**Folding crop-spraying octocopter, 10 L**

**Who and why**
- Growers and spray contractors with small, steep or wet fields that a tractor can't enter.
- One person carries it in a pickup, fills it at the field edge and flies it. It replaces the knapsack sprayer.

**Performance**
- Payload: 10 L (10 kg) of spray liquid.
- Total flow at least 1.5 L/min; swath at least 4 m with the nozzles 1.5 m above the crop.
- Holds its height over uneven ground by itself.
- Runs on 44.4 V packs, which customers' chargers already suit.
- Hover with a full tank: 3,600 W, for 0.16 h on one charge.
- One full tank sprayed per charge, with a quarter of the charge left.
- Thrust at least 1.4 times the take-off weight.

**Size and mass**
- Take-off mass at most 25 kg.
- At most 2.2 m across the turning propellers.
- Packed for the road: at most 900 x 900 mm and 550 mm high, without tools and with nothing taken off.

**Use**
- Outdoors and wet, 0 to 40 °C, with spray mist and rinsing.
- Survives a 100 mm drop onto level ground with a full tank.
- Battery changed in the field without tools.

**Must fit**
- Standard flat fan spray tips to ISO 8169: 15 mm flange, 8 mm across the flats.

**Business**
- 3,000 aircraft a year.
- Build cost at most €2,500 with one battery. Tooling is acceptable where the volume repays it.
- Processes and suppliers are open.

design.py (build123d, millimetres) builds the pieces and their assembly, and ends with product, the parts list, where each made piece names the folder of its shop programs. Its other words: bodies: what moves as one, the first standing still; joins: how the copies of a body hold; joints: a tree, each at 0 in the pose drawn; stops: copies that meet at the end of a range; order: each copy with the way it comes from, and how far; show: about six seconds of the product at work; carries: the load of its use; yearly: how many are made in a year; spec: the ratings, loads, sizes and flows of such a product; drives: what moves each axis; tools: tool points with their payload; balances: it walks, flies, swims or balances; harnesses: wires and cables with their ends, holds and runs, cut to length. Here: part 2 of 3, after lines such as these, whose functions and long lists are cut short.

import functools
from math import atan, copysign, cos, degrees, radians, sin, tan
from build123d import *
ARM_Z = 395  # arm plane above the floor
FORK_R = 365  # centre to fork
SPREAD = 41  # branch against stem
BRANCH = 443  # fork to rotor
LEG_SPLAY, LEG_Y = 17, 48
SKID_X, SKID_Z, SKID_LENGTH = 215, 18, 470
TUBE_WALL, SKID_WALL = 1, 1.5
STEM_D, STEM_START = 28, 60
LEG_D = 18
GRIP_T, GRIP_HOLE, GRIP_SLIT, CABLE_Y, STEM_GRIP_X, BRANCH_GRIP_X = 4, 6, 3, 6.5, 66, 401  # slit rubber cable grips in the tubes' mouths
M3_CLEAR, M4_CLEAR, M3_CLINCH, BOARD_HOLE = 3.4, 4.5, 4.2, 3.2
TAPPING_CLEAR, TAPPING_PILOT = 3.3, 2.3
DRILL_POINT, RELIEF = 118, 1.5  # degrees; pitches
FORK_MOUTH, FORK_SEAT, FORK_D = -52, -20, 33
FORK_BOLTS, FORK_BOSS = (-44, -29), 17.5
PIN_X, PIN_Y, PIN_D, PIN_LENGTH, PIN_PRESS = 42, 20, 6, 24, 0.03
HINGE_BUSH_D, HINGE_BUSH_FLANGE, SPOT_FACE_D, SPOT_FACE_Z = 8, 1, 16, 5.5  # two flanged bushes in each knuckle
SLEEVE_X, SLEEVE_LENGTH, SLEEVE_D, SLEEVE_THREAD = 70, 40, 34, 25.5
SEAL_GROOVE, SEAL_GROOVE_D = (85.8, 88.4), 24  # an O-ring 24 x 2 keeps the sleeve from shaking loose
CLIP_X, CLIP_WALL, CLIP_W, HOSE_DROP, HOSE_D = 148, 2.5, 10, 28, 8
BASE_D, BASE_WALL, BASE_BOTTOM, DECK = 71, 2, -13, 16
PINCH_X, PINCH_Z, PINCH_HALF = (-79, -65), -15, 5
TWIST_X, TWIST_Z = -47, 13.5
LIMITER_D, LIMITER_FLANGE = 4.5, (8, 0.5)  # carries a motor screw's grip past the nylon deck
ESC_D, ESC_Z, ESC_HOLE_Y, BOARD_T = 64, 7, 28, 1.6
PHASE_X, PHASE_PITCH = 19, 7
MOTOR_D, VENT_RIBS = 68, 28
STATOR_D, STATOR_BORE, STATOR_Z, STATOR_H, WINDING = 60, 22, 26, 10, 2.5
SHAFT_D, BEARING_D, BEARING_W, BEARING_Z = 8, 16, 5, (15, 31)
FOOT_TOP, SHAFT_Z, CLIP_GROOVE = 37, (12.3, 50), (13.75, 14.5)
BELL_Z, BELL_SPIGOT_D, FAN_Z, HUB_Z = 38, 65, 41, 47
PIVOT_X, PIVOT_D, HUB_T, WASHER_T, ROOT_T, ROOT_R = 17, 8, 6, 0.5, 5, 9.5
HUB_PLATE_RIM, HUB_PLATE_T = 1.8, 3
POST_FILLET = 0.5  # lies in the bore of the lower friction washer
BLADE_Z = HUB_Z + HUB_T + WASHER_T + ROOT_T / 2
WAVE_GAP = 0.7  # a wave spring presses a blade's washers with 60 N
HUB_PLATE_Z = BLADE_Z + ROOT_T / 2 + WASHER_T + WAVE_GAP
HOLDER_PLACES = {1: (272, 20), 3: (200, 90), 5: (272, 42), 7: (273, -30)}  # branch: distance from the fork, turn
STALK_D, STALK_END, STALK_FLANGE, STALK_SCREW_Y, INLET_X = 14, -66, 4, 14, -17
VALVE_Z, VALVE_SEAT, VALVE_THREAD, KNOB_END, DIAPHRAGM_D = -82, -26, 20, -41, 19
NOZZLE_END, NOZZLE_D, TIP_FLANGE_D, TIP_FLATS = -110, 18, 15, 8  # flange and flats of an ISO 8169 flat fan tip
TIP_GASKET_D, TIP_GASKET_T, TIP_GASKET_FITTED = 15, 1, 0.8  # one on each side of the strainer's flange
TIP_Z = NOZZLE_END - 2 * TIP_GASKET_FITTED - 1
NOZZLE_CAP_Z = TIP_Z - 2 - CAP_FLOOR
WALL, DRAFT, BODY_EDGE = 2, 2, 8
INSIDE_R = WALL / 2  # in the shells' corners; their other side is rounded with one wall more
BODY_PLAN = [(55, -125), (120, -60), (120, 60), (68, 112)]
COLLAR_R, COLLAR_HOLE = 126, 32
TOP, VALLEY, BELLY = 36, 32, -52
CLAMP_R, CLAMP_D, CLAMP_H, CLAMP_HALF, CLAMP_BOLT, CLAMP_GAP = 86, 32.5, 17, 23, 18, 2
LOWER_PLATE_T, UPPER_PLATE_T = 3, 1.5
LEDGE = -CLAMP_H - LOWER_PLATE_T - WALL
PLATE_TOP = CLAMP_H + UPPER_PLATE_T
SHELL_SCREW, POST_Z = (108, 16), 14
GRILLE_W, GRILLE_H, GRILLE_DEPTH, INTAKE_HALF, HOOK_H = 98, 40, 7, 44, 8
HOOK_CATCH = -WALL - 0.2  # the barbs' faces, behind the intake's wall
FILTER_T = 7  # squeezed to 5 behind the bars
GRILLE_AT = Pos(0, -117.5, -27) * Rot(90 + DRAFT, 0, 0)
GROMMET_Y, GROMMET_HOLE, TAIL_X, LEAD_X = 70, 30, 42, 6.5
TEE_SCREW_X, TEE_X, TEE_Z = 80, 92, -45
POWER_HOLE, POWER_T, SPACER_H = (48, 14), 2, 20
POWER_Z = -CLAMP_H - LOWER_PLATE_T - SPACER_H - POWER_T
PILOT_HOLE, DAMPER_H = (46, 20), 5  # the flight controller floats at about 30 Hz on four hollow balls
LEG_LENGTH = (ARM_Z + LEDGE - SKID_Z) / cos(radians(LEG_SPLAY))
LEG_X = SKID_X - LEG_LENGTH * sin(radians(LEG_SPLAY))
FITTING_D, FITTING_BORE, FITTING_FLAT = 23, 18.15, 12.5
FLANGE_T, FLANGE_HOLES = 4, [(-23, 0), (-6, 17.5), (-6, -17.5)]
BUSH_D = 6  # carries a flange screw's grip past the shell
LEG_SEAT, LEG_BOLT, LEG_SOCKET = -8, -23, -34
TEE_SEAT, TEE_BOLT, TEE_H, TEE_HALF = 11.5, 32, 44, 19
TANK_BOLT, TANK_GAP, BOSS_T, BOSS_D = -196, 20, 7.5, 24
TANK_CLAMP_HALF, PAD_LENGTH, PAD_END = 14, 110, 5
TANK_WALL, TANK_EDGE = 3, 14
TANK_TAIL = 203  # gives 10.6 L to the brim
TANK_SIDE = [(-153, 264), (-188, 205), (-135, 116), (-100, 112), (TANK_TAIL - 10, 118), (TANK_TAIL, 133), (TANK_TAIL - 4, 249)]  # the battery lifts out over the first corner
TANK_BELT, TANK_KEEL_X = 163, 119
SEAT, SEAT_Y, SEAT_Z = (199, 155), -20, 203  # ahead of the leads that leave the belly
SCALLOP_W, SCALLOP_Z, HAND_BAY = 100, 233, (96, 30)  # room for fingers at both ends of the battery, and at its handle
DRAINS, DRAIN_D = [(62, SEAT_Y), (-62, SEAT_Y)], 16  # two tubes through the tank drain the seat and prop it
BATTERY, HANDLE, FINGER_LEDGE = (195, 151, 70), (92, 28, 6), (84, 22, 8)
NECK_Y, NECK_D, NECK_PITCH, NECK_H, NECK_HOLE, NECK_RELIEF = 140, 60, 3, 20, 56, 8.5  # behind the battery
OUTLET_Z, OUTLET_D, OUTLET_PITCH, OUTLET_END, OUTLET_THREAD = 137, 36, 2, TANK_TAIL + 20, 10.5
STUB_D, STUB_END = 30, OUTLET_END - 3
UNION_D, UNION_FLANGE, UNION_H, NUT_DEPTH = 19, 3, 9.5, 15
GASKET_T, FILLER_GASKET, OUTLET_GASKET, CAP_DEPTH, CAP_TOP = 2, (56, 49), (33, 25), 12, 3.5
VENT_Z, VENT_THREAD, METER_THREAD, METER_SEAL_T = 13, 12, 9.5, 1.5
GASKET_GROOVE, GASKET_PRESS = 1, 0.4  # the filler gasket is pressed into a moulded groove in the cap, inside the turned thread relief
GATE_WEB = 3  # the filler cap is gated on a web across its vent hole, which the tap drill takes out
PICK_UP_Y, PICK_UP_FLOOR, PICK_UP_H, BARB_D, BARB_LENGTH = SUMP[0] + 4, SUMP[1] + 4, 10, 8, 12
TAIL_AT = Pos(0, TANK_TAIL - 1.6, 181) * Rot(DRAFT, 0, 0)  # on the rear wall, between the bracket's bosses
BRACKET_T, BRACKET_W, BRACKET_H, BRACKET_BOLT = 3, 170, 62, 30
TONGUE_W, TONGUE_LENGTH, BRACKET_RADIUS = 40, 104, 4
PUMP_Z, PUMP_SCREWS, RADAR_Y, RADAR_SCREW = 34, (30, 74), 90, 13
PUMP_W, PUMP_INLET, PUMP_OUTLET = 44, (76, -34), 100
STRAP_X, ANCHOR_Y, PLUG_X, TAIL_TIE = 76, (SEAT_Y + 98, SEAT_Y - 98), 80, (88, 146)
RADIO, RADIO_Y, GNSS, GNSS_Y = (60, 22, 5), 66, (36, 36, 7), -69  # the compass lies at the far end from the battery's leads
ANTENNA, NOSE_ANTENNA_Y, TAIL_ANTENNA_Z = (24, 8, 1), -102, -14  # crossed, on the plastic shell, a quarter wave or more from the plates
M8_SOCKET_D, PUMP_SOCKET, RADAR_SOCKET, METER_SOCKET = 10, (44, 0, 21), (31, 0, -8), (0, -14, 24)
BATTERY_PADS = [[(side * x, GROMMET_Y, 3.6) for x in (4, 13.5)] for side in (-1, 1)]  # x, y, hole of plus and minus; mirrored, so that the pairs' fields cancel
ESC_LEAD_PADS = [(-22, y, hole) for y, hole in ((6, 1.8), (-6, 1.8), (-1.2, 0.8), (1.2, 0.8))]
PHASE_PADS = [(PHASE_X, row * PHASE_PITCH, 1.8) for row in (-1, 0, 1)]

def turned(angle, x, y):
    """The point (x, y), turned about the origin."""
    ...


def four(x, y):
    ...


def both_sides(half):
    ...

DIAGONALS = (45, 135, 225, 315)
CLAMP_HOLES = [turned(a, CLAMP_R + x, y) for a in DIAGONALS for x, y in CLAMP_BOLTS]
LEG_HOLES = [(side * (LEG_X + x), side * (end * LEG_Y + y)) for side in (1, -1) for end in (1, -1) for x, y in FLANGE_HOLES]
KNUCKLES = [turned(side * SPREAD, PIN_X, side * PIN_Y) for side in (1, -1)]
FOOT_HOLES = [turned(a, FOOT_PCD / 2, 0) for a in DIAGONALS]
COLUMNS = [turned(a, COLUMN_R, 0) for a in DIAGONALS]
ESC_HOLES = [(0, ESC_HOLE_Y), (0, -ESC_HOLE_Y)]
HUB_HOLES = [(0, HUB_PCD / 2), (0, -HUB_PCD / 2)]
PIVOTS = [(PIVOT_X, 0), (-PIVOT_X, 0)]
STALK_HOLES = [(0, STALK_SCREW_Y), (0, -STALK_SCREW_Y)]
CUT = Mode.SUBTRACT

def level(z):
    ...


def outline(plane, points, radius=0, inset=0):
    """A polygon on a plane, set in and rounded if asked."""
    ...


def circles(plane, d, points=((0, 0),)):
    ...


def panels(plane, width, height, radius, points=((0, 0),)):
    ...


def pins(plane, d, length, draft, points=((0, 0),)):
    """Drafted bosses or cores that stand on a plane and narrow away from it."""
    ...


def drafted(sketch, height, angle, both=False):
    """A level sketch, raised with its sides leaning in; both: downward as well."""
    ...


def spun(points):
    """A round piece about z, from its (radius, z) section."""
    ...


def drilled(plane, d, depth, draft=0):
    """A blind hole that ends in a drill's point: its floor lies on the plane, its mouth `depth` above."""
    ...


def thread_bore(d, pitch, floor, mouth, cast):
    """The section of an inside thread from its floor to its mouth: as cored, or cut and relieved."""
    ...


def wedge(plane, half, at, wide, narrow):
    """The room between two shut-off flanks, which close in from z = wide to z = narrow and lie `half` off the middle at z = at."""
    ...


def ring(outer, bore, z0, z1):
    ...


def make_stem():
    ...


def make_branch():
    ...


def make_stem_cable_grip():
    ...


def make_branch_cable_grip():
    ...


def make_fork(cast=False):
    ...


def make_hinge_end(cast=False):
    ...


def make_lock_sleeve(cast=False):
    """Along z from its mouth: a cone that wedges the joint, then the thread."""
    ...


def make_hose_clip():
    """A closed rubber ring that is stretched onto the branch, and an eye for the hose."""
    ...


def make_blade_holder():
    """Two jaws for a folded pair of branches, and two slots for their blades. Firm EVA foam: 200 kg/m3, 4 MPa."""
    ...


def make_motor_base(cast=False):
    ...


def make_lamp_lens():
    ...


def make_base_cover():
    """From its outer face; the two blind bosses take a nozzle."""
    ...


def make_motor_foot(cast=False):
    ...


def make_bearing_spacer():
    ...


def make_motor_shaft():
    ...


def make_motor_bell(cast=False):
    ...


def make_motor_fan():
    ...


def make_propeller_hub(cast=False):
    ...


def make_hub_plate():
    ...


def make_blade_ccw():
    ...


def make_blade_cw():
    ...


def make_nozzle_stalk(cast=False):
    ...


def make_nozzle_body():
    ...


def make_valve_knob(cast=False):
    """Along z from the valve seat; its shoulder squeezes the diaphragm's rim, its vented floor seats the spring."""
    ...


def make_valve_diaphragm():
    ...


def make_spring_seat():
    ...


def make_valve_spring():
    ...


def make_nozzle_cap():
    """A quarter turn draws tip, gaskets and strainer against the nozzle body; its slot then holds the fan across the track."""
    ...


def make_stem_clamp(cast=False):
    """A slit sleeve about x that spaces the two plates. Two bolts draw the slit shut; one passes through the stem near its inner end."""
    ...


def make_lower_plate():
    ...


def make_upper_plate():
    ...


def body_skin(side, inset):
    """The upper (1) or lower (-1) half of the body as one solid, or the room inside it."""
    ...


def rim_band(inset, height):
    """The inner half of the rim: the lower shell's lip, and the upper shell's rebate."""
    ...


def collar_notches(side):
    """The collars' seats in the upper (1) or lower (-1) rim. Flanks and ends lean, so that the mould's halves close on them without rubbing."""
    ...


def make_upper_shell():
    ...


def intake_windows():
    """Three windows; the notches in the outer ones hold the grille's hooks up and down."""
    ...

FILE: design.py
def make_lower_shell():
    tees = [(TEE_SCREW_X, 0), (-TEE_SCREW_X, 0)]
    with BuildPart() as lip:
        add(rim_band(1.05, 1.5))
        extrude(outline(Plane.XY, both_sides(BODY_PLAN), BODY_EDGE - 1.95, 1.95), 2, mode=CUT)
    with BuildPart() as part:
        add(body_skin(-1, 0))
        add(body_skin(-1, WALL), mode=CUT)
        add(lip.part)
        add(pins(level(LEDGE + 1), 10.6, POST_Z - LEDGE - 1, 1, four(*SHELL_SCREW)))
        fillet(part.edges(Select.NEW), INSIDE_R)
        add(pins(level(LEDGE), 7.4, POST_Z - LEDGE - WALL, 1, four(*SHELL_SCREW)), mode=CUT)
        extrude(circles(level(POST_Z), TAPPING_CLEAR, four(*SHELL_SCREW)), -WALL, mode=CUT)
        add(pins(level(LEDGE + 1), 6.6, TEE_Z + 1 - LEDGE, 0.8, tees))
        fillet(part.edges(Select.NEW), INSIDE_R)
        add(pins(level(TEE_Z + 2), TAPPING_PILOT + 0.15, LEDGE - TEE_Z - 2, 0.5, tees), mode=CUT)
        extrude(circles(level(LEDGE), BUSH_D + 0.2, LEG_HOLES), WALL, mode=CUT)
        extrude(circles(level(LEDGE), 7.5, [p for p in CLAMP_HOLES if abs(p[0]) > 74]), WALL, mode=CUT)
        extrude(intake_windows(), 4, both=True, mode=CUT)
        extrude(circles(level(BELLY), GROMMET_HOLE, [(0, GROMMET_Y), (TAIL_X, GROMMET_Y)]), WALL, mode=CUT)
        add(collar_notches(-1), mode=CUT)
    return part.part


def make_stem_collar():
    """Along z, outward; the rims of both shells squeeze its groove onto the stem."""
    r, groove = STEM_D / 2 - 0.2, COLLAR_HOLE / 2 + 0.25
    return spun([(r, -3.2), (17.2, -3.2), (17.2, -1.4), (groove, -1.4), (groove, 1.3), (18.5, 1.3), (18.5, 3), (16, 5), (r, 5)])


def hook_flanks():
    """The grille's hooks narrow toward their tips."""
    return wedge(Plane.YZ, HOOK_H / 2, 0, GRILLE_DEPTH, -GRILLE_DEPTH)


def make_intake_grille():
    """Along z out of the nose: a tray of bars for the filter, with two hooks that pass the intake's edges.
    A pull at its middle bows it, and the hooks let go."""
    face = GRILLE_DEPTH - 2
    hook = [(INTAKE_HALF - 1.5, GRILLE_DEPTH), (INTAKE_HALF - 1.2, -4.6), (INTAKE_HALF - 0.5, -4.6), (INTAKE_HALF + 0.5, -2.7),
            (INTAKE_HALF + 0.5, HOOK_CATCH), (INTAKE_HALF - 0.1, HOOK_CATCH), (INTAKE_HALF - 0.2, GRILLE_DEPTH)]
    with BuildPart() as hooks:
        for side in (1, -1):
            extrude(outline(Plane.XZ, [(side * x, z) for x, z in hook]), HOOK_H, both=True)
        add(hook_flanks(), mode=Mode.INTERSECT)
    with BuildPart() as part:
        extrude(panels(Plane.XY, GRILLE_W, GRILLE_H, 3), GRILLE_DEPTH, taper=1.5)
        extrude(panels(Plane.XY, GRILLE_W - 3.2, GRILLE_H - 3.2, 1.5), GRILLE_DEPTH, taper=1.5, mode=CUT)
        extrude(panels(level(face), 4, GRILLE_H - 2, 0.5, [(10.4 * k, 0) for k in range(-4, 5)]), 2, taper=5)
        add(hooks.part)
    return part.part


def filter_plan():
    """It fills the grille's tray, and is notched for the hooks."""
    x, y, notch = GRILLE_W / 2 - 1.5, GRILLE_H / 2 - 1.5, INTAKE_HALF - 1.5
    return both_sides([(x, -y), (x, -HOOK_H / 2), (notch, -HOOK_H / 2), (notch, HOOK_H / 2), (x, HOOK_H / 2), (x, y)])


def make_air_filter():
    with BuildPart() as part:
        extrude(outline(Plane.XY, filter_plan()), FILTER_T)
    return part.part


def make_power_board():
    with BuildPart() as part:
        extrude(outline(Plane.XY, [(-62, -47), (62, -47), (62, 47), (22, 47), (22, 84), (-36, 84), (-62, 47)], 5), POWER_T)
        extrude(circles(Plane.XY, BOARD_HOLE, four(*POWER_HOLE)), POWER_T, mode=CUT)
        for x, y, hole in sum(BATTERY_PADS, []):
            extrude(circles(Plane.XY, hole, [(x, y)]), POWER_T, mode=CUT)
    return part.part


def make_flight_controller():
    with BuildPart() as part:
        extrude(panels(Plane.XY, 101, 50, 4), BOARD_T)
        extrude(circles(Plane.XY, BOARD_HOLE, four(*PILOT_HOLE)), BOARD_T, mode=CUT)
    return part.part


def make_speed_controller():
    with BuildPart() as part:
        extrude(circles(Plane.XY, ESC_D), BOARD_T)
        extrude(circles(Plane.XY, 8.4, COLUMNS), BOARD_T, mode=CUT)
        extrude(circles(Plane.XY, BOARD_HOLE, ESC_HOLES), BOARD_T, mode=CUT)
        for x, y, hole in ESC_LEAD_PADS + PHASE_PADS:
            extrude(circles(Plane.XY, hole, [(x, y)]), BOARD_T, mode=CUT)
    return part.part


# ---------------------------------------------------------------- landing gear

def make_leg_socket(cast=False):
    """Along the leg; the flange lies level on the craft."""
    flange = Plane(Rot(0, LEG_SPLAY, 0))
    with BuildPart() as part:
        extrude(outline(level(12), [(-29, -6), (-11, -24), (0, -24), (13, -9), (13, 9), (0, 24), (-11, 24), (-29, 6)], 4), -24, taper=2)
        split(bisect_by=flange.offset(-FLANGE_T), keep=Keep.TOP)
        Box(80, 47.1, 40, mode=Mode.INTERSECT)  # a land for the gate
        add(pins(level(5), FITTING_D + 1, LEG_SOCKET - 5, 1))
        extrude(panels(level(5), 8, 2 * FITTING_FLAT + 1, 1.5), LEG_SOCKET - 3, taper=1)
        split(bisect_by=flange, keep=Keep.BOTTOM)
        add(pins(level(LEG_SOCKET), 17.7, LEG_SEAT - LEG_SOCKET, 1.8), mode=CUT)
        add(pins(level(LEG_SEAT), 15, 14, 2.5), mode=CUT)
        if not cast:
            add(drilled(Plane.YX.offset(-LEG_SEAT), FITTING_BORE, -LEG_SOCKET), mode=CUT)
            extrude(circles(flange, M3_CLEAR, FLANGE_HOLES), -FLANGE_T, mode=CUT)
            extrude(circles(Plane.XZ, M3_CLEAR, [(0, LEG_BOLT)]), 20, both=True, mode=CUT)
    return part.part


def make_leg():
    with BuildPart() as part:
        add(ring(LEG_D, LEG_D - 2 * TUBE_WALL, TEE_SEAT - LEG_LENGTH, LEG_SEAT))
        extrude(circles(Plane.XZ, M3_CLEAR, [(0, LEG_BOLT)]), LEG_D, both=True, mode=CUT)
        extrude(circles(Plane.YZ, M4_CLEAR, [(0, TANK_BOLT)]), LEG_D, both=True, mode=CUT)
        extrude(circles(Plane.YZ, M3_CLEAR, [(0, TEE_BOLT - LEG_LENGTH)]), LEG_D, both=True, mode=CUT)
    return part.part


def make_skid():
    with BuildPart() as part:
        extrude(circles(Plane.XZ, LEG_D), SKID_LENGTH / 2, both=True)
        extrude(circles(Plane.XZ, LEG_D - 2 * SKID_WALL), SKID_LENGTH, both=True, mode=CUT)
        extrude(circles(Plane.YZ, M3_CLEAR, [(LEG_Y, 0), (-LEG_Y, 0)]), LEG_D, both=True, mode=CUT)
    return part.part


def skid_core(side):
    return pins(Plane.XZ.offset(side * TEE_HALF), 17.9, -side * TEE_HALF, 0.6)


def make_skid_tee(cast=False):
    bolts = [(0, 0), (0, TEE_BOLT)]
    with BuildPart() as part:
        extrude(circles(Plane.XZ, FITTING_D + 1), TEE_HALF, both=True)
        extrude(circles(Plane.XY, FITTING_D), TEE_H)
        extrude(outline(Plane.YZ, both_sides([(TEE_HALF - 1, 11), (11, 30)])), 1, both=True)
        for side in (1, -1):
            add(pins(Plane.YZ.offset(side * 10), 8, side * (FITTING_FLAT - 10), 5, bolts))
            add(skid_core(side), mode=CUT)
        add(drilled(level(TEE_SEAT), 17.3, TEE_H - TEE_SEAT, 0.6), mode=CUT)
        add(pins(level(TEE_SEAT), 15, -TEE_SEAT, 2), mode=CUT)
        if not cast:
            extrude(circles(Plane.XZ, FITTING_BORE), TEE_HALF, both=True, mode=CUT)
            add(drilled(level(TEE_SEAT), FITTING_BORE, TEE_H), mode=CUT)
            extrude(circles(Plane.YZ, M3_CLEAR, bolts), 20, both=True, mode=CUT)
    return part.part


def make_tank_clamp(cast=False):
    """A collar on the leg, with a seat for the tank's boss and one for the bolt."""
    half = [(FITTING_D / 2, 10), (12.3, 11), (12.3, TANK_CLAMP_HALF), (0, TANK_CLAMP_HALF)]
    with BuildPart() as part:
        add(spun([(r, -z) for r, z in reversed(half)] + half))
        for side in (1, -1):
            add(pins(Plane.YZ.offset(side * 9.2), 13, side * (TANK_GAP - BOSS_T - 9.2), 5))
            add(pins(level(side * TANK_CLAMP_HALF), 17.9, -side * TANK_CLAMP_HALF, 0.6), mode=CUT)
        extrude(circles(Plane.YZ, M4_CLEAR), 20, both=True, mode=CUT)
        if not cast:
            extrude(circles(Plane.XY, FITTING_BORE), TANK_CLAMP_HALF, both=True, mode=CUT)
    return part.part


def make_skid_pad():
    """Along z from its closed end; the foot points to +x."""
    with BuildPart() as part:
        with BuildSketch(Plane.XZ) as section:
            Polygon((0, 0), (16, 0), (16, 42), (13.5, 50), (13.5, 58), (15, 66), (15, 100), (11.5, PAD_LENGTH), (0, PAD_LENGTH), align=None)
            fillet(section.vertices().filter_by(lambda v: v.X > 13), 5)
        revolve(axis=Axis.Z)
        extrude(panels(Plane.YZ.offset(10), 22, 32, 4, [(0, 22)]), SKID_Z - 10, taper=8)
        extrude(circles(level(PAD_END), LEG_D - 0.5), PAD_LENGTH, mode=CUT)
    return part.part


# ---------------------------------------------------------------- tank

def tank_top(y):
    (y0, z0), (y1, z1) = TANK_SIDE[0], TANK_SIDE[-1]
    return z0 + (z1 - z0) * (y - y0) / (y1 - y0)


def tank_flank(z):
    """Half the tank's width above its belt, where it follows the legs."""
    return SKID_X - (z - SKID_Z) * tan(radians(LEG_SPLAY)) - TANK_GAP / cos(radians(LEG_SPLAY))


@functools.cache
def tank_facets():
    """The tank's flat faces, set in by the radius of its edges."""
    front = [(TANK_KEEL_X - 6, 100), (tank_flank(TANK_BELT), TANK_BELT), (tank_flank(290), 290)]
    nose, belt, chin = Vector(tank_flank(TANK_SIDE[1][1]) - 4, *TANK_SIDE[1]), Vector(tank_flank(TANK_BELT), -80, TANK_BELT), Vector(88, *TANK_SIDE[2])
    cheek = Plane(nose, z_dir=(chin - nose).cross(belt - nose)).offset(-TANK_EDGE)
    with BuildPart() as part:
        extrude(outline(Plane.YZ, TANK_SIDE, inset=TANK_EDGE), 160)
        extrude(outline(Plane.XZ, both_sides(front), inset=TANK_EDGE), 200, both=True, mode=Mode.INTERSECT)
        split(bisect_by=cheek, keep=Keep.BOTTOM)
        mirror(about=Plane.YZ)
    return part.part


def battery_seat(inset):
    """The room for the battery in the tank's top, with the bay for its handle."""
    with BuildSketch(level(-inset)) as plan:
        RectangleRounded(SEAT[0] + 2 * inset, SEAT[1] + 2 * inset, 14 + inset)
        with Locations((0, -SEAT[1] / 2)):
            RectangleRounded(HAND_BAY[0] + 2 * inset, 2 * (HAND_BAY[1] + inset), 14 + inset)
        fillet([plan.vertices().sort_by_distance((side * HAND_BAY[0] / 2, -SEAT[1] / 2))[0] for side in (1, -1)], 12 - inset)
    with BuildPart() as part:
        add(drafted(plan.sketch, 80, -DRAFT))
        fillet(part.edges().group_by(Axis.Z)[0], 4 + inset)
    return Pos(0, SEAT_Y, SEAT_Z) * part.part


def scallops(inset):
    """They stop short of the seat's floor: the liquid's air passes under them from the nose to the filler."""
    half = [(SCALLOP_W / 2 - 8, SCALLOP_Z), (SCALLOP_W / 2 + 8, SCALLOP_Z + 70)]
    return Pos(0, SEAT_Y, 0) * extrude(outline(Plane.YZ, both_sides(half), 12 + inset, -inset), 160, both=True, mode=Mode.PRIVATE)


def drain(inset):
    """Two cones that meet on the parting."""
    r = DRAIN_D / 2 + inset
    return spun([(0, 80), (r + 3, 80), (r, TANK_BELT), (r + 2, SEAT_Z + 10), (0, SEAT_Z + 10)])


@functools.cache
def tank_skin(inset, spout):
    """The tank as moulded, or the room inside it: its outlet stub runs on to y = spout."""
    hollows = [(battery_seat(inset), 6), (scallops(inset), 5), *[(Pos(*at) * drain(inset), 6) for at in DRAINS]]
    with BuildPart() as part:
        add(tank_facets())
        offset(amount=TANK_EDGE - inset, kind=Kind.ARC)
        for hollow, radius in hollows:
            before = part.part
            add(hollow, mode=CUT)
            fillet(new_edges(before, hollow, combined=part.part), radius - inset)
        extrude(circles(Plane.XZ.offset(16 - TANK_TAIL), STUB_D - 2 * inset, [(0, OUTLET_Z)]), TANK_TAIL - 16 - spout)
        fillet(part.edges(Select.LAST).filter_by(lambda e: e.geom_type != GeomType.LINE and e.center().Y < spout - 1), 0.5 + inset)
    return part.part


LEGS = [Rot(0, 0, side) * Pos(LEG_X, end * LEG_Y, ARM_Z + LEDGE) * Rot(0, -LEG_SPLAY, 0) for side in (0, 180) for end in (1, -1)]
TOP_SLOPE = Rot(degrees(atan(tank_top(1) - tank_top(0))), 0, 0)
NECK = Pos(0, NECK_Y, tank_top(NECK_Y)) * TOP_SLOPE
TANK_BOSSES = [leg * Pos(-TANK_GAP, 0, TANK_BOLT) * Rot(0, 90, 0) for leg in LEGS] + [TAIL_AT * Pos(side * BRACKET_BOLT, 0, 0) * Rot(-90, 0, 0) for side in (1, -1)]


def make_tank():
    with BuildPart() as part:
        add(tank_skin(0, STUB_END))
        add(tank_skin(TANK_WALL, OUTLET_END), mode=CUT)
        extrude(circles(Plane(NECK), NECK_HOLE), 5, both=True, mode=CUT)
    return part.part


def make_filler_neck():
    """Spin-welded into the tank's top."""
    r = NECK_D / 2
    return spun([(25.5, -3), (NECK_HOLE / 2 - 0.3, -3), (NECK_HOLE / 2, 0), (r + 3, 0), (r + 3, 3.2), (r - 2, 3.9), (r - 2, NECK_RELIEF - 0.8),
                 (r, NECK_RELIEF), (r, NECK_H), (25.9, NECK_H)])


def make_outlet_spout():
    """Along z from its mouth; socket-fused over the whole length of the tank's stub."""
    r, stub, root, relief = OUTLET_D / 2, STUB_D / 2, STUB_END - OUTLET_END, -OUTLET_THREAD - RELIEF * OUTLET_PITCH
    return spun([(12.4, 0), (12.3, root), (stub - 0.04, root), (stub + 0.12, relief - 6), (r + 1, relief - 6), (r + 1, relief - 0.1), (r - 1.4, relief),
                 (r - 1.4, -OUTLET_THREAD), (r, -OUTLET_THREAD), (r, 0)])


def screw_cap(thread, pitch, depth, ribs, cast):
    """A ribbed cap along z, from the floor that presses its gasket."""
    r = thread / 2
    with BuildPart() as part:
        add(spun([(r + 2.8, -depth), (r + 2.5, CAP_TOP - 1), (r + 1.5, CAP_TOP), (0, CAP_TOP), (0, 0.5), (r - 4.6, 0.5), (r - 4.4, 0),
                  *thread_bore(thread, pitch, 0, -depth, cast)]))
        add(pins(level(-depth), 2.6, depth, 1, [turned(360 * k / ribs, r + 2.4, 0) for k in range(ribs)]))
    return part.part


def make_filler_cap(cast=False):
    outer, inner = ((d - GASKET_PRESS) / 2 for d in FILLER_GASKET)
    with BuildPart() as part:
        add(screw_cap(NECK_D, NECK_PITCH, CAP_DEPTH, 24, cast))
        add(spun([(inner - 0.4, 0), (outer + 0.02, 0), (outer, GASKET_GROOVE), (inner, GASKET_GROOVE)]), mode=CUT)
        add(pins(level(CAP_TOP), 12.6, VENT_Z - CAP_TOP, 1))
        add(pins(Plane.XY, 4.9, VENT_Z - GATE_WEB, 0.6), mode=CUT)
        if not cast:
            extrude(circles(Plane.XY, 6), VENT_Z, mode=CUT)  # M6 for the vent valve
    return part.part


def make_outlet_cap(cast=False):
    """A union nut: meter and pick-up are set square, and stay so while it is turned."""
    with BuildPart() as part:
        add(screw_cap(OUTLET_D, OUTLET_PITCH, NUT_DEPTH, 12, cast))
        add(pins(Plane.XY, UNION_D + 0.8, CAP_TOP, 1), mode=CUT)
    return part.part


def make_outlet_union(cast=False):
    with BuildPart() as part:
        add(pins(Plane.XY, OUTLET_GASKET[0], UNION_FLANGE, 1))
        add(pins(Plane.XY, UNION_D, UNION_H, 0.6))
        add(pins(Plane.XY, 12.4, UNION_H, 1), mode=CUT)
        if not cast:
            extrude(circles(Plane.XY, 14), UNION_H, mode=CUT)  # M14 x 1.5 for the flow meter
    return part.part


def make_filler_gasket():
    return ring(*FILLER_GASKET, 0, GASKET_T)


def make_outlet_gasket():
    return ring(*OUTLET_GASKET, 0, GASKET_T)


def make_pump_bracket():
    """An upright plate for both pumps, whose tongue is bent back over them to carry the radar."""
    t, r = BRACKET_T, BRACKET_RADIUS
    with BuildPart() as part:
        with BuildSketch(Plane.YZ) as section:
            Polygon((0, 0), (t, 0), (t, BRACKET_H), (TONGUE_LENGTH, BRACKET_H), (TONGUE_LENGTH, BRACKET_H + t), (0, BRACKET_H + t), align=None)
            fillet(section.vertices().sort_by_distance((t, BRACKET_H))[0], r)
            fillet(section.vertices().sort_by_distance((0, BRACKET_H + t))[0], r + t)
        extrude(amount=TONGUE_W / 2, both=True)
        fillet(part.edges().filter_by(Axis.Z).group_by(Axis.Y)[-1], 5)
        extrude(outline(Plane.XZ, both_sides([(BRACKET_BOLT + 10, -10), (BRACKET_W / 2, PUMP_Z - 14), (BRACKET_W / 2, PUMP_Z + 16)]), 5), -t)
        extrude(circles(Plane.XZ, M4_CLEAR, [(BRACKET_BOLT, 0), (-BRACKET_BOLT, 0)]), -t, mode=CUT)
        extrude(circles(Plane.XZ, M3_CLEAR, [(side * x, PUMP_Z) for side in (1, -1) for x in PUMP_SCREWS]), -t, mode=CUT)
        extrude(circles(level(BRACKET_H), M3_CLEAR, [(RADAR_SCREW, RADAR_Y), (-RADAR_SCREW, RADAR_Y)]), t, mode=CUT)
    return part.part


# ---------------------------------------------------------------- bought parts

def make_button_screw(d, length):
    return spun([(0, -length), (d / 2, -length), (d / 2, 0), (0.95 * d, 0), (0.85 * d, 0.25 * d), (0.4 * d, 0.55 * d), (0, 0.55 * d)])


def make_tapping_screw(length):
    return spun([(0, -length), (0.3, -length), (1.45, 2.3 - length), (1.45, 0), (2.75, 0), (2.75, 1.4), (1.8, 2.4), (0, 2.4)])


def make_hexagon(height):
    with BuildPart() as part:
        with BuildSketch():
            RegularPolygon(2.75, 6, major_radius=False)
            Circle(1.5, mode=CUT)
        extrude(amount=height)
    return part.part


def make_clinch_nut():
    return spun([(1.5, -0.9), (2.1, -0.9), (2.1, 0), (3.15, 0), (3.15, 1.5), (1.5, 1.5)])


def make_hinge_pin():
    r = PIN_D / 2
    return spun([(0, 0), (r - 0.6, 0), (r, 0.6), (r, PIN_LENGTH - 0.6), (r - 0.6, PIN_LENGTH), (0, PIN_LENGTH)])


def flanged_bush(d, bore, length, flange_d, flange_t):
    """Its flange lies on z = 0."""
    return spun([(bore / 2, -length), (d / 2, -length), (d / 2, 0), (flange_d / 2, 0), (flange_d / 2, flange_t), (bore / 2, flange_t)])


def make_damper():
    """A hollow ball whose two buttons are pulled through the plate and the board."""
    neck, top = BOARD_HOLE / 2 + 0.1, DAMPER_H + BOARD_T
    return spun([(0.8, -UPPER_PLATE_T - 1.5), (1.4, -UPPER_PLATE_T - 1.5), (2.6, -UPPER_PLATE_T), (neck, -UPPER_PLATE_T), (neck, 0), (2.8, 0), (3.7, 1.5),
                 (3.7, DAMPER_H - 1.5), (2.8, DAMPER_H), (neck, DAMPER_H), (neck, top), (2.6, top), (1.4, top + 1.5), (0.8, top + 1.5),
                 (0.8, DAMPER_H - 0.5), (2.5, DAMPER_H - 0.5), (3.2, DAMPER_H / 2), (2.5, 0.5), (0.8, 0.5)])


def make_sleeve_ring():
    with BuildPart() as part:
        Torus(SEAL_GROOVE_D / 2 + 1, 1)
    return part.part


def make_shaft_clip():
    with BuildPart() as part:
        add(ring(12, 6, 0, 0.7))
        extrude(outline(Plane.XY, [(0, -2.6), (7, -2.6), (7, 2.6), (0, 2.6)]), 1, mode=CUT)
    return part.part


def make_stator():
    with BuildPart() as part:
        add(ring(STATOR_D, STATOR_BORE, STATOR_Z, STATOR_Z + STATOR_H))
        with BuildSketch(level(STATOR_Z)):
            with PolarLocations(24, 24, 7.5):
                Rectangle(14, 0.8)
        extrude(amount=STATOR_H, mode=CUT)
        with BuildSketch(level(STATOR_Z - WINDING)):
            with PolarLocations(23, 24):
                Rectangle(10, 3.6)
        extrude(amount=STATOR_H + 2 * WINDING)
    return part.part


def make_magnet_ring():
    with BuildPart() as part:
        add(ring(MOTOR_D, BELL_SPIGOT_D, STATOR_Z - 0.7, BELL_Z))
        with BuildSketch(level(STATOR_Z)):
            with PolarLocations(STATOR_D / 2 + 1.7, 28):
                Rectangle(2.4, 5.6)
        extrude(amount=STATOR_H)
    return part.part


def make_hose_fitting():
    return spun([(2.5, -7), (4, -7), (4, 0), (7, 0), (7, 6), (5, 7), (5, 10), (7, 11), (7, 18), (2.5, 18)])


def make_tip_strainer():
    return spun([(3.5, -1), (TIP_FLANGE_D / 2, -1), (TIP_FLANGE_D / 2, 0), (4.5, 0), (4.2, 13), (3.5, 13)])


def make_spray_tip():
    with BuildPart() as part:
        add(spun([(3, 0), (TIP_FLANGE_D / 2, 0), (TIP_FLANGE_D / 2, -2), (6, -2), (5.5, -10), (0.4, -10), (0.4, -7), (3, -5)]))
        extrude(outline(Plane.XZ, [(0, -7.5), (1.2, -10), (-1.2, -10)]).rotate(Axis.Z, 90), 7, both=True, mode=CUT)
        with Locations((0, TIP_FLATS / 2 + 2, -7), (0, -TIP_FLATS / 2 - 2, -7)):
            Box(14, 4, 10, mode=CUT)
    return part.part


def make_hose_tee():
    with BuildPart() as part:
        extrude(circles(Plane.XZ, 14), 20, both=True)
        extrude(circles(Plane.YZ, 13), 20)
        extrude(panels(Plane.XY, 11, 9, 3, [(TEE_SCREW_X - TEE_X + 1.5, 0)]), 2, both=True)
        extrude(circles(Plane.XY, TAPPING_CLEAR, [(TEE_SCREW_X - TEE_X, 0)]), 2, both=True, mode=CUT)
        extrude(circles(Plane.XZ, 6), 20, both=True, mode=CUT)
        extrude(circles(Plane.YZ, 5), 20, mode=CUT)
    return part.part


def make_grommet(bore, *places):
    r = GROMMET_HOLE / 2 + 0.2
    with BuildPart() as part:
        add(spun([(0, -1.5), (r + 2.3, -1.5), (r + 2.3, 0), (r, 0), (r, WALL), (r + 1.3, WALL), (r + 0.3, WALL + 1.5), (0, WALL + 1.5)]))
        extrude(circles(Plane.XY, bore, [(x, 0) for x in places]), 5, both=True, mode=CUT)
    return part.part


def make_tank_boss():
    r = BOSS_D / 2
    return spun([(2, BOSS_T), (7, BOSS_T), (r, 2), (r, 0), (0, 0), (0, 1), (2, 1)])


def make_vent_valve():
    return spun([(1, -VENT_THREAD), (3, -VENT_THREAD), (3, 0), (6, 0), (5, 3), (1, 3)])


def barb():
    r = BARB_D / 2
    return spun([(0, 0), (r - 0.4, 0), (r - 0.4, BARB_LENGTH - 4), (r, BARB_LENGTH - 4), (r - 0.6, BARB_LENGTH), (0, BARB_LENGTH)])


def make_foot_strainer():
    """It stands in the tank's sump and draws through the arch underneath."""
    with BuildPart() as part:
        add(spun([(0, 0), (8, 0), (9, 2), (9, 8), (6, 14.5), (0, 14.5)]))
        extrude(circles(Plane.XZ, BARB_D, [(0, PICK_UP_H)]), -10)
        add(Pos(0, 10, PICK_UP_H) * Rot(-90, 0, 0) * barb())
        Box(20, 9, 7, mode=CUT)
        extrude(circles(Plane.XY, 8), 13, mode=CUT)
        extrude(circles(Plane.XZ, 5.8, [(0, PICK_UP_H)]), -30, mode=CUT)
    return part.part


def make_pick_up_hose():
    high, low = (METER.position.Y - METER_THREAD, OUTLET_Z), (PICK_UP_Y + 10, PICK_UP_FLOOR + PICK_UP_H)
    with BuildPart() as part:
        with BuildLine(Plane.YZ):
            FilletPolyline(high, (high[0] - BARB_LENGTH - 4, high[1]), (low[0] + BARB_LENGTH + 4, low[1]), low, radius=40)
        with BuildSketch(Plane(origin=(0, *high), z_dir=(0, 1, 0))):
            Circle(5)
            Circle(3.5, mode=CUT)
        sweep()
    return part.part


def make_flow_meter():
    with BuildPart() as part:
        add(spun([(0, -METER_THREAD), (7, -METER_THREAD), (7, 0), (15, 0), (15, 10), (11, 12), (11, 30), (0, 30)]))
        add(Pos(0, 0, -METER_THREAD) * Rot(180, 0, 0) * barb())
        extrude(circles(Plane.YZ, 17, [(0, 20)]), 18, both=True)
        extrude(circles(Plane.XZ, M8_SOCKET_D, [(0, METER_SOCKET[2])]), -METER_SOCKET[1])
        extrude(circles(level(24), 5.8), -50, mode=CUT)
        extrude(circles(Plane.YZ, 8, [(0, 20)]), 18, both=True, mode=CUT)
    return part.part


def make_pump():
    with BuildPart() as part:
        extrude(circles(Plane.YZ.offset(4), 36), 54)
        extrude(panels(Plane.YZ.offset(PUMP_SCREWS[0] - 4), PUMP_W, 16, 2), 8)
        extrude(panels(Plane.YZ.offset(56), PUMP_W, PUMP_W, 8), 32)
        extrude(circles(Plane.YZ.offset(88), 14), PUMP_OUTLET - 88)
        extrude(circles(Plane.XY, 17, [(PUMP_INLET[0], 0)]), PUMP_INLET[1])
        extrude(circles(Plane.XY, M8_SOCKET_D, [PUMP_SOCKET[:2]]), PUMP_SOCKET[2])
        for side in (1, -1):
            extrude(circles(Plane.XZ.offset(side * PUMP_W / 2), 3, [(x, 0) for x in PUMP_SCREWS]), -side * 8, mode=CUT)
    return part.part


def make_radar():
    with BuildPart() as part:
        extrude(panels(Plane.XY, 56, 50, 6), -18)
        chamfer(part.edges().group_by(Axis.Z)[0], 2)
        extrude(circles(Plane.YZ, M8_SOCKET_D, [RADAR_SOCKET[1:]]), RADAR_SOCKET[0])
        extrude(circles(Plane.XY, 3, [(RADAR_SCREW, 0), (-RADAR_SCREW, 0)]), -8, mode=CUT)
    return part.part


def make_module(width, length, height):
    with BuildPart() as part:
        extrude(panels(Plane.XY, width, length, 3), height)
        chamfer(part.edges().group_by(Axis.Z)[-1], 1)
    return part.part


def make_antenna():
    with BuildPart() as part:
        extrude(panels(Plane.XY, *ANTENNA[:2], 1), ANTENNA[2])
    return part.part


def make_battery():
    """Its case has a finger ledge in each end and a carrying handle in front."""
    (width, length, height), (span, reach, bar) = BATTERY, HANDLE
    with BuildPart() as part:
        extrude(panels(Plane.XY, width, length, 12), height)
        fillet(part.edges().filter_by(Axis.Z, reverse=True), 4)
        for side in (1, -1):
            extrude(panels(Plane.YZ.offset(side * width / 2), *FINGER_LEDGE[:2], 5, [(0, height - 20)]), -side * FINGER_LEDGE[2], mode=CUT)
        with BuildSketch(level(height - 20)):
            with Locations((0, -length / 2)):
                RectangleRounded(span, 2 * reach, 12)
                RectangleRounded(span - 2 * bar, 2 * (reach - bar), 12 - bar, mode=CUT)
        extrude(amount=12)
    return part.part


def make_strap_anchor():
    with BuildPart() as part:
        extrude(panels(Plane.XY, 36, 8, 3), 3)
        Box(21, 8, 3, mode=CUT)
    return part.part

def make_battery_strap():
    top, edge, (rear, front) = SEAT_Z + BATTERY[2], BATTERY[1] / 2 - 2, ANCHOR_Y
    on_tank = lambda *places: [(y, tank_top(y) + 0.35) for y in places]
    under = on_tank(front - 9, front + 6) + [(SEAT_Y - edge, top), (SEAT_Y + edge, top)] + on_tank(rear - 6, rear + 9)
    with BuildPart() as part:
        extrude(outline(Plane.YZ, under + [(y, z + 1.1) for y, z in reversed(under)]), 10, both=True)
        extrude(circles(Plane.YZ, 5, [(y, tank_top(y) + 2.7) for y in (front - 6.5, rear + 6.8)]), 10, both=True)
    return part.part


# ---------------------------------------------------------------- places

FLIP, ALONG, BACK = Rot(180, 0, 0), Rot(0, 90, 0), Rot(0, -90, 0)
BODY = Pos(0, 0, ARM_Z)
STEMS = [BODY * Rot(0, 0, a) for a in DIAGONALS]
FORKS = [stem * Pos(FORK_R, 0, 0) for stem in STEMS]
HANDS = [-1, 1] * 4  # the side to which each branch leaves its fork, and its rotor's sense
BRANCHES = [FORKS[i // 2] * Rot(0, 0, hand * SPREAD) for i, hand in enumerate(HANDS)]
HINGES = [branch * Rot(90 - 90 * hand, 0, 0) for branch, hand in zip(BRANCHES, HANDS)]
BASES = [branch * Pos(BRANCH, 0, 0) for branch in BRANCHES]
ROTOR_ANGLES = [70, 20, -20, -70, 10, 55, 55, 45]  # against the branch
ROTORS = [base * Rot(0, 0, a) for base, a in zip(BASES, ROTOR_ANGLES)]
BLADES = [rotor * Rot(0, 0, a) * Pos(PIVOT_X, 0, BLADE_Z) for rotor in ROTORS for a in (0, 180)]
SPRAYING = (0, 3, 4, 7)  # the side branches
NOZZLES = [BASES[i] for i in SPRAYING]
VALVES = [nozzle * Pos(VALVE_SEAT, 0, VALVE_Z) * BACK for nozzle in NOZZLES]
FEET = [leg * Pos(0, 0, -LEG_LENGTH) for leg in LEGS]
SIDES = [Rot(0, 0, 0), Rot(0, 0, 180)]
BRACKET = TAIL_AT * Pos(0, BOSS_T, 0)
PUMPS = [BRACKET * Pos(0, BRACKET_T + PUMP_W / 2, PUMP_Z) * side for side in SIDES]
RADAR = BRACKET * Pos(0, RADAR_Y, BRACKET_H)
OUTLET = Pos(0, OUTLET_END, OUTLET_Z) * Rot(-90, 0, 0)
SQUEEZE = 0.15
SQUEEZED = (1 - SQUEEZE) * GASKET_T
METER_SEAL = OUTLET * Pos(0, 0, SQUEEZED + UNION_H)
METER = METER_SEAL * Pos(0, 0, (1 - SQUEEZE) * METER_SEAL_T)
FILLER = NECK * Pos(0, 0, NECK_H)
FILLER_CAP = FILLER * Pos(0, 0, SQUEEZED - GASKET_GROOVE)
TEES = [side * BODY * Pos(TEE_X, 0, TEE_Z) for side in SIDES]
BATTERY_TOP = SEAT_Z + BATTERY[2]
TAIL_ANCHOR = Pos(*TAIL_TIE, tank_top(TAIL_TIE[1])) * TOP_SLOPE * Rot(0, 0, 140)
ANCHORS = [Pos(x, y, tank_top(y)) * TOP_SLOPE for x in (STRAP_X, -STRAP_X) for y in ANCHOR_Y] + [TAIL_ANCHOR]
ANTENNAS = [BODY * Pos(0, NOSE_ANTENNA_Y, BELLY + WALL),
            BODY * Pos(0, BODY_PLAN[-1][1] - WALL, 0) * Rot(90 - DRAFT, 0, 0) * Pos(0, TAIL_ANTENNA_Z, 0) * Rot(0, 0, 90)]


def on(frames, *places):
    """Each of the places, in each of the frames."""
    return [frame * place for frame in frames for place in places]


def spots(points, z, turn=Rot(0, 0, 0)):
    return [Pos(x, y, z) * turn for x, y in points]


def up(z):
    return Pos(0, 0, z)


def copies(shape, places):
    return [place * shape for place in places]


if __name__ == "__main__":
    m3x8, m3x10, m3x12, m3x16, m3x30 = (make_button_screw(3, n) for n in (8, 10, 12, 16, 30))
    m3x40 = spun([(0, -40), (1.5, -40), (1.5, 0), (2.75, 0), (2.75, 3), (0, 3)])
    m4x8, m4x10, m4x30 = (make_button_screw(4, n) for n in (8, 10, 30))
    short_tapping, tapping, long_tapping = map(make_tapping_screw, (6.5, 9.5, 13))
    nut, clinch = make_hexagon(4), make_clinch_nut()
    under_plate = -CLAMP_H - LOWER_PLATE_T
    assembly = Compound(children=[
        BODY * up(under_plate) * make_lower_plate(),  # Lower plate-1
        BODY * up(CLAMP_H) * make_upper_plate(),  # Upper plate-1
        *copies(make_stem_clamp(), on(STEMS, Pos(CLAMP_R, 0, 0))),  # Stem clamp
        *copies(m3x40, on([BODY], *spots(CLAMP_HOLES, PLATE_TOP))),  # Clamp bolt, thread lock
        *copies(clinch, on([BODY], *spots(CLAMP_HOLES, under_plate, FLIP), *spots(LEG_HOLES, -CLAMP_H))),  # Clinch nut
        BODY * up(POWER_Z) * make_power_board(),  # Power board-1
        *copies(make_hexagon(SPACER_H), on([BODY], *spots(four(*POWER_HOLE), POWER_Z + POWER_T))),  # Board spacer
        *copies(m3x8, on([BODY], *spots(four(*POWER_HOLE), -CLAMP_H), *spots(four(*POWER_HOLE), POWER_Z, FLIP))),  # Board screw, thread lock
        *copies(make_damper(), on([BODY], *spots(four(*PILOT_HOLE), PLATE_TOP))),  # Damper
        BODY * up(PLATE_TOP + DAMPER_H) * Rot(0, 0, 180) * make_flight_controller(),  # Flight controller-1
        BODY * Pos(0, RADIO_Y, PLATE_TOP) * make_module(*RADIO),  # Radio module-1
        BODY * Pos(0, GNSS_Y, PLATE_TOP) * make_module(*GNSS),  # Satellite receiver-1
        *copies(make_antenna(), ANTENNAS),  # Antenna
        BODY * make_upper_shell(),  # Upper shell-1
        BODY * make_lower_shell(),  # Lower shell-1
        *copies(tapping, on([BODY], *spots(four(*SHELL_SCREW), POST_Z - WALL, FLIP))),  # Shell screw
        BODY * Pos(0, GROMMET_Y, BELLY) * make_grommet(9, LEAD_X, -LEAD_X),  # Power grommet-1
        BODY * Pos(TAIL_X, GROMMET_Y, BELLY) * make_grommet(9, 0),  # Tail grommet-1
        BODY * GRILLE_AT * make_intake_grille(),  # Intake grille-1
        BODY * GRILLE_AT * up(-1.5) * make_air_filter(),  # Air filter-1
        *copies(make_stem_collar(), on(STEMS, Pos(COLLAR_R, 0, 0) * ALONG)),  # Stem collar
        *copies(make_stem(), STEMS),  # Stem
        *copies(make_stem_cable_grip(), on(STEMS, Plane.YZ.offset(STEM_GRIP_X - GRIP_T / 2).location)),  # Stem cable grip
        *copies(make_fork(), FORKS),  # Fork
        *copies(m3x40, on(FORKS, *[Pos(x, 0, FORK_BOSS) for x in FORK_BOLTS])),  # Fork bolt
        *copies(nut, on(FORKS, *[Pos(x, 0, -FORK_BOSS) * FLIP for x in FORK_BOLTS])),  # Fork nut
        *copies(flanged_bush(HINGE_BUSH_D, PIN_D + 0.03, 4, 12, HINGE_BUSH_FLANGE), on(FORKS, *spots(KNUCKLES, SPOT_FACE_Z), *spots(KNUCKLES, -SPOT_FACE_Z, FLIP))),  # Hinge bush
        *copies(make_hinge_end(), HINGES),  # Hinge end
        *copies(make_hinge_pin(), on(HINGES, Pos(PIN_X, PIN_Y, -PIN_LENGTH / 2))),  # Hinge pin
        *copies(make_sleeve_ring(), on(BRANCHES, Pos(sum(SEAL_GROOVE) / 2, 0, 0) * ALONG)),  # Sleeve O-ring
        *copies(make_lock_sleeve(), on(BRANCHES, Pos(SLEEVE_X, 0, 0) * ALONG)),  # Lock sleeve
        *copies(make_branch(), BRANCHES),  # Branch
        *copies(make_branch_cable_grip(), on(BRANCHES, Pos(BRANCH_GRIP_X - GRIP_T / 2, 0, 0) * ALONG)),  # Branch cable grip
        *copies(make_hose_clip(), [BRANCHES[i] * Pos(CLIP_X, 0, 0) * ALONG for i in SPRAYING]),  # Hose clip
        *copies(make_blade_holder(), [BRANCHES[i] * Pos(x, 0, 0) * Rot(a, 0, 0) * ALONG * FLIP for i, (x, a) in HOLDER_PLACES.items()]),  # Foam holder
        *copies(make_motor_base(), BASES),  # Motor base
        *copies(m3x16, on(BASES, *[Pos(x, -PINCH_HALF, PINCH_Z) * Rot(90, 0, 0) for x in PINCH_X])),  # Pinch bolt
        *copies(nut, on(BASES, *[Pos(x, PINCH_HALF, PINCH_Z) * Rot(-90, 0, 0) for x in PINCH_X])),  # Pinch nut
        *copies(short_tapping, on(BASES, Pos(TWIST_X, 0, TWIST_Z))),  # Twist screw
        *copies(make_lamp_lens(), BASES),  # Lamp lens
        *copies(make_speed_controller(), on(BASES, up(ESC_Z) * FLIP)),  # Speed controller
        *copies(tapping, on(BASES, *spots(ESC_HOLES, ESC_Z - BOARD_T, FLIP))),  # Controller screw
        *copies(make_base_cover(), on(BASES, up(BASE_BOTTOM))),  # Base cover
        *copies(tapping, on(BASES, *spots(COLUMNS, BASE_BOTTOM, FLIP))),  # Cover screw
        *copies(make_motor_foot(), BASES),  # Motor foot
        *copies(flanged_bush(LIMITER_D, 3.2, BASE_WALL, *LIMITER_FLANGE), on(BASES, *spots(FOOT_HOLES, DECK - BASE_WALL, FLIP))),  # Compression limiter
        *copies(m3x8, on(BASES, *spots(FOOT_HOLES, DECK - BASE_WALL - LIMITER_FLANGE[1], FLIP))),  # Motor screw, thread lock
        *copies(make_stator(), BASES),  # Motor stator
        *copies(ring(BEARING_D, 11, 0, BEARING_W), on(BASES, *map(up, BEARING_Z))),  # Bearing outer ring
        *copies(ring(10.6, SHAFT_D, 0, BEARING_W), on(BASES, *map(up, BEARING_Z))),  # Bearing inner ring
        *copies(make_bearing_spacer(), BASES),  # Bearing spacer
        *copies(make_motor_shaft(), ROTORS),  # Motor shaft
        *copies(ring(10.5, 8.1, 0, BEARING_Z[0] - CLIP_GROOVE[1]), on(ROTORS, up(CLIP_GROOVE[1]))),  # Wave washer
        *copies(make_shaft_clip(), on(ROTORS, up(CLIP_GROOVE[1] - 0.7))),  # Shaft clip
        *copies(make_magnet_ring(), ROTORS),  # Motor rotor
        *copies(make_motor_bell(), ROTORS),  # Motor bell
        *copies(make_motor_fan(), ROTORS),  # Motor fan
        *copies(make_propeller_hub(), on(ROTORS, up(HUB_Z))),  # Propeller hub
        *copies(m3x12, on(ROTORS, *spots(HUB_HOLES, HUB_Z + HUB_T))),  # Hub screw, thread lock
        *copies(make_blade_cw(), [b for k, b in enumerate(BLADES) if HANDS[k // 2] < 0]),  # Propeller blade CW
        *copies(make_blade_ccw(), [b for k, b in enumerate(BLADES) if HANDS[k // 2] > 0]),  # Propeller blade CCW
        *copies(ring(16, PIVOT_D + 2 * POST_FILLET, 0, WASHER_T), on(BLADES, up(-ROOT_T / 2 - WASHER_T), up(ROOT_T / 2))),  # Friction washer
        *copies(ring(16, 8.4, 0, WAVE_GAP), on(BLADES, up(ROOT_T / 2 + WASHER_T))),  # Blade wave washer
        *copies(make_hub_plate(), on(ROTORS, up(HUB_PLATE_Z))),  # Hub plate
        *copies(m4x10, on(ROTORS, *spots(PIVOTS, HUB_PLATE_Z + HUB_PLATE_T))),  # Pivot screw, thread lock
        *copies(make_nozzle_stalk(), NOZZLES),  # Nozzle stalk
        *copies(long_tapping, on(NOZZLES, *spots(STALK_HOLES, BASE_BOTTOM - STALK_FLANGE, FLIP))),  # Stalk screw
        *copies(make_hose_fitting(), on(NOZZLES, Pos(INLET_X, 0, -HOSE_DROP) * BACK)),  # Hose fitting
        *copies(make_nozzle_body(), NOZZLES),  # Nozzle body
        *copies(make_valve_diaphragm(), VALVES),  # Valve diaphragm
        *copies(make_spring_seat(), on(VALVES, up(1))),  # Spring seat
        *copies(make_valve_spring(), on(VALVES, up(1.8))),  # Valve spring
        *copies(make_valve_knob(), VALVES),  # Valve knob
        *copies(make_tip_strainer(), on(NOZZLES, up(NOZZLE_END - TIP_GASKET_FITTED))),  # Tip strainer
        *copies(ring(TIP_GASKET_D, 9, 0, TIP_GASKET_T), on(NOZZLES, up(NOZZLE_END - TIP_GASKET_FITTED - 0.1), up(TIP_Z - 0.1))),  # Tip gasket
        *copies(make_spray_tip(), on(NOZZLES, up(TIP_Z))),  # Spray tip
        *copies(make_nozzle_cap(), on(NOZZLES, up(NOZZLE_CAP_Z))),  # Nozzle cap
        *copies(ring(BUSH_D, 3.2, 0, WALL), on([BODY], *spots(LEG_HOLES, LEDGE))),  # Flange bush
        *copies(make_leg_socket(), LEGS),  # Leg socket
        *copies(m3x12, on([BODY], *spots(LEG_HOLES, LEDGE - FLANGE_T, FLIP))),  # Flange screw, nylon patch
        *copies(make_leg(), LEGS),  # Leg
        *copies(make_skid_tee(), FEET),  # Skid tee
        *copies(make_skid(), on(SIDES, Pos(SKID_X, 0, SKID_Z) * Rot(0, -LEG_SPLAY, 0))),  # Skid
        *copies(make_skid_pad(), on(SIDES, *[Pos(SKID_X, end * (SKID_LENGTH / 2 + PAD_END), SKID_Z) * Rot(0, 0, -90 * end) * ALONG for end in (1, -1)])),  # Skid pad
        *copies(m3x30, on(LEGS, Pos(0, -FITTING_FLAT, LEG_BOLT) * Rot(90, 0, 0), *[Pos(FITTING_FLAT, 0, z - LEG_LENGTH) * ALONG for z in (TEE_BOLT, 0)])),  # Leg bolt
        *copies(nut, on(LEGS, Pos(0, FITTING_FLAT, LEG_BOLT) * Rot(-90, 0, 0), *[Pos(-FITTING_FLAT, 0, z - LEG_LENGTH) * BACK for z in (TEE_BOLT, 0)])),  # Leg nut
        *copies(make_tank_clamp(), on(LEGS, up(TANK_BOLT))),  # Tank clamp
        *copies(m4x30, on(LEGS, Pos(TANK_GAP - BOSS_T, 0, TANK_BOLT) * ALONG)),  # Tank bolt, thread lock
        Pos(0, 0, 0) * make_tank(),  # Tank-1
        *copies(make_tank_boss(), TANK_BOSSES),  # Tank boss
        NECK * make_filler_neck(),  # Filler neck-1
        FILLER * make_filler_gasket(),  # Filler gasket-1
        FILLER_CAP * make_filler_cap(),  # Filler cap-1
        FILLER_CAP * up(VENT_Z) * make_vent_valve(),  # Vent valve-1
        OUTLET * make_outlet_spout(),  # Outlet spout-1
        OUTLET * make_outlet_gasket(),  # Outlet gasket-1
        OUTLET * up(SQUEEZED) * make_outlet_union(),  # Outlet union-1
        OUTLET * up(SQUEEZED + UNION_FLANGE) * make_outlet_cap(),  # Outlet cap-1
        METER_SEAL * ring(19, 14, 0, METER_SEAL_T),  # Meter seal-1
        METER * make_flow_meter(),  # Flow meter-1
        Pos(0, 0, 0) * make_pick_up_hose(),  # Pick-up hose-1
        Pos(0, PICK_UP_Y, PICK_UP_FLOOR) * make_foot_strainer(),  # Foot strainer-1
        BRACKET * make_pump_bracket(),  # Pump bracket-1
        *copies(m4x8, on(TANK_BOSSES[4:], up(BOSS_T + BRACKET_T))),  # Bracket screw, thread lock
        *copies(make_pump(), PUMPS),  # Pump
        *copies(m3x10, on([BRACKET], *[Pos(side * x, 0, PUMP_Z) * Rot(90, 0, 0) for side in (1, -1) for x in PUMP_SCREWS])),  # Pump screw, thread lock
        RADAR * make_radar(),  # Terrain radar-1
        *copies(m3x10, on([RADAR], *spots([(RADAR_SCREW, 0), (-RADAR_SCREW, 0)], BRACKET_T))),  # Radar screw, nylon patch
        *copies(make_hose_tee(), TEES),  # Hose tee
        *copies(long_tapping, on(TEES, Pos(TEE_SCREW_X - TEE_X, 0, -2) * FLIP)),  # Tee screw
        Pos(0, SEAT_Y, SEAT_Z) * make_battery(),  # Battery-1
        *copies(make_strap_anchor(), ANCHORS),  # Strap anchor
        *copies(make_battery_strap(), [Pos(side * STRAP_X, 0, 0) for side in (1, -1)]),  # Battery strap
    ])


# ---------------------------------------------------------------- product

UP, DOWN, AFT, AHEAD = [0, 0, 1], [0, 0, -1], [0, 1, 0], [0, -1, 0]
ARM_AMPS, LEAD_AMPS = 10.2, 41


def point(frame, x=0, y=0, z=0):
    return [round(v, 3) for v in (frame * Pos(x, y, z)).position]


def way(frame, x=0, y=0, z=0):
    return [round(v, 6) for v in ((frame * Pos(x, y, z)).position - frame.position).normalized()]


def copy(name, k):
    return f"{name}-{k + 1}"


def share(i, count, *names):
    """The copies that belong to unit i, which has so many of each piece."""
    return [copy(name, i * count + k) for name in names for k in range(count)]


def blades_of(i):
    return share(i // 2, 2, "Propeller blade CCW" if HANDS[i] > 0 else "Propeller blade CW")


# Rails. 44.4 V: battery, 82 A in hover with a full tank and 145 A for seconds, by two two-pole anti-spark XT90-S side by side to the power board.
#   From there 10.2 A (18 at peak) through a 20 A fuse and an XT30 to each speed controller, which measures and limits its current,
#   drives its motor's three leads and makes 12 V and 3.3 V for itself and its lamp.
#   Pumps: 44.4 V, 0.5 A each, behind a 3 A fuse, switched on the power board.
#   5 V, 0.45 A: a converter on the power board, behind a 1 A fuse, for flight controller, radio and satellite receiver.
#   5 V tail, 0.35 A: a second converter, with its own fuse and current limit, for radar and flow meter.
# Currents and watts are those of this aluminium frame at 24 kg; as the tank empties, a spraying flight takes 2600 W on average.
# There is no brake, encoder or stop button: the radio disarms the motors, and the plugs isolate the craft.

def motor_harness(i):
    """Soldered to the speed controller on the bench, and drawn through branch, fork and stem on a cord, plugs first; the slit grips then close round it."""
    n, hand, stem = i + 1, HANDS[i], STEMS[i // 2]
    through = [point(stem, r, hand * CABLE_Y) for r in (150, FORK_R + FORK_MOUTH, FORK_R + FORK_SEAT, FORK_R - 5)] + [point(BRANCHES[i], x) for x in (20, 100, 250)]
    grip = copy("Stem cable grip", i // 2)
    return {"name": f"Arm {n}", "after": copy("Speed controller", i),
            "ends": {"power": {"board": "Power board-1", "ref": f"J{n}", "keyed": "numbered sleeve", "after": grip},
                     "signal": {"board": "Power board-1", "ref": f"J{n + 10}", "keyed": "numbered sleeve", "after": grip},
                     "esc": {"board": copy("Speed controller", i), "ref": "J1"}},
            "holds": {"y": {"by": grip, "at": point(stem, STEM_GRIP_X, hand * CABLE_Y), "along": way(stem, 1), "after": grip},
                      "base": {"by": copy("Branch cable grip", i), "at": point(BRANCHES[i], BRANCH_GRIP_X), "along": way(BASES[i], 1), "after": f"@base {n}"}},
            "runs": [["power", 40, "y"], {"via": ["signal", 57, "y"], "cover": "twisted"}, {"via": ["y", 722, *through, "base"], "cover": "braid"}, ["base", 26, "esc"]],
            "wires": [[f"ARM{n}>VBAT", "power.2", "esc.1", "AWG16 silicone red", ARM_AMPS], ["GND>RETURN", "power.1", "esc.2", "AWG16 silicone black", ARM_AMPS],
                      [f"M{n}>PWM", "signal.1", "esc.3", "AWG26 silicone white", 0.01], ["GND>PWM_RETURN", "signal.2", "esc.4", "AWG26 silicone black", 0.01]]}


def phase_leads(i):
    return {"name": f"Motor {i + 1}", "after": copy("Speed controller", i),
            "ends": {"winding": {"on": copy("Motor stator", i), "by": "lead", "at": point(BASES[i], PHASE_X, 0, STATOR_Z - WINDING), "out": DOWN,
                                 "row": way(BASES[i], y=-1), "pitch": PHASE_PITCH},
                     "esc": {"board": copy("Speed controller", i), "ref": "J2", "out": UP}},
            "runs": [["winding", 18, "esc"]],
            "wires": [[f"PHASE_{p}", f"winding.{k}", f"esc.{k}", "AWG16 silicone black", 12] for k, p in enumerate("ABC", 1)]}


def battery_leads(side, ref):
    """One of two like pairs, each with both poles: the craft's lead from the belly, and the battery's own, which meet on its lid.
    Both of the battery's plugs are sockets, so they cannot meet each other, and each has the resistor that charges the bus first."""
    name, last = "left" if side < 0 else "right", "Battery strap-2"
    plug = lambda out, mate: {"on": "Battery-1", "by": "XT90-S anti-spark", "at": [side * PLUG_X, -20, BATTERY_TOP + 7], "out": out, "row": [side, 0, 0],
                              "mates": f"{mate} {name}.plug", "keyed": "pins on the craft, sockets on the battery; left and right may change places", "after": last}
    wires = lambda plus: [["VBAT", "root.1", "plug.1", f"AWG10 silicone {plus}", LEAD_AMPS], ["GND", "root.2", "plug.2", "AWG10 silicone black", LEAD_AMPS]]
    pack = {"on": "Battery-1", "by": "lead", "at": [side * 20, SEAT_Y + BATTERY[1] / 2, BATTERY_TOP - 8], "out": AFT, "row": [-side, 0, 0], "pitch": 5.5}
    return [{"name": f"Main {name}", "after": "Power board-1", "ends": {"root": {"board": "Power board-1", "ref": ref, "out": DOWN}, "plug": plug(AHEAD, "Pack")},
             "holds": {"belly": {"by": "Power grommet-1", "at": point(BODY, side * LEAD_X, GROMMET_Y, BELLY + 1), "along": DOWN, "after": "Power grommet-1"}},
             "runs": [["root", 10, "belly"], {"via": ["belly", 230, [side * 20, 20, BATTERY_TOP + 42], [side * 45, -50, BATTERY_TOP + 26], "plug"], "cover": "twisted"}],
             "wires": wires("red")},
            {"name": f"Pack {name}", "after": last, "ends": {"root": pack, "plug": plug(AFT, "Main")},
             "runs": [{"via": ["root", 135, "plug"], "cover": "twisted"}], "wires": wires("orange")}]
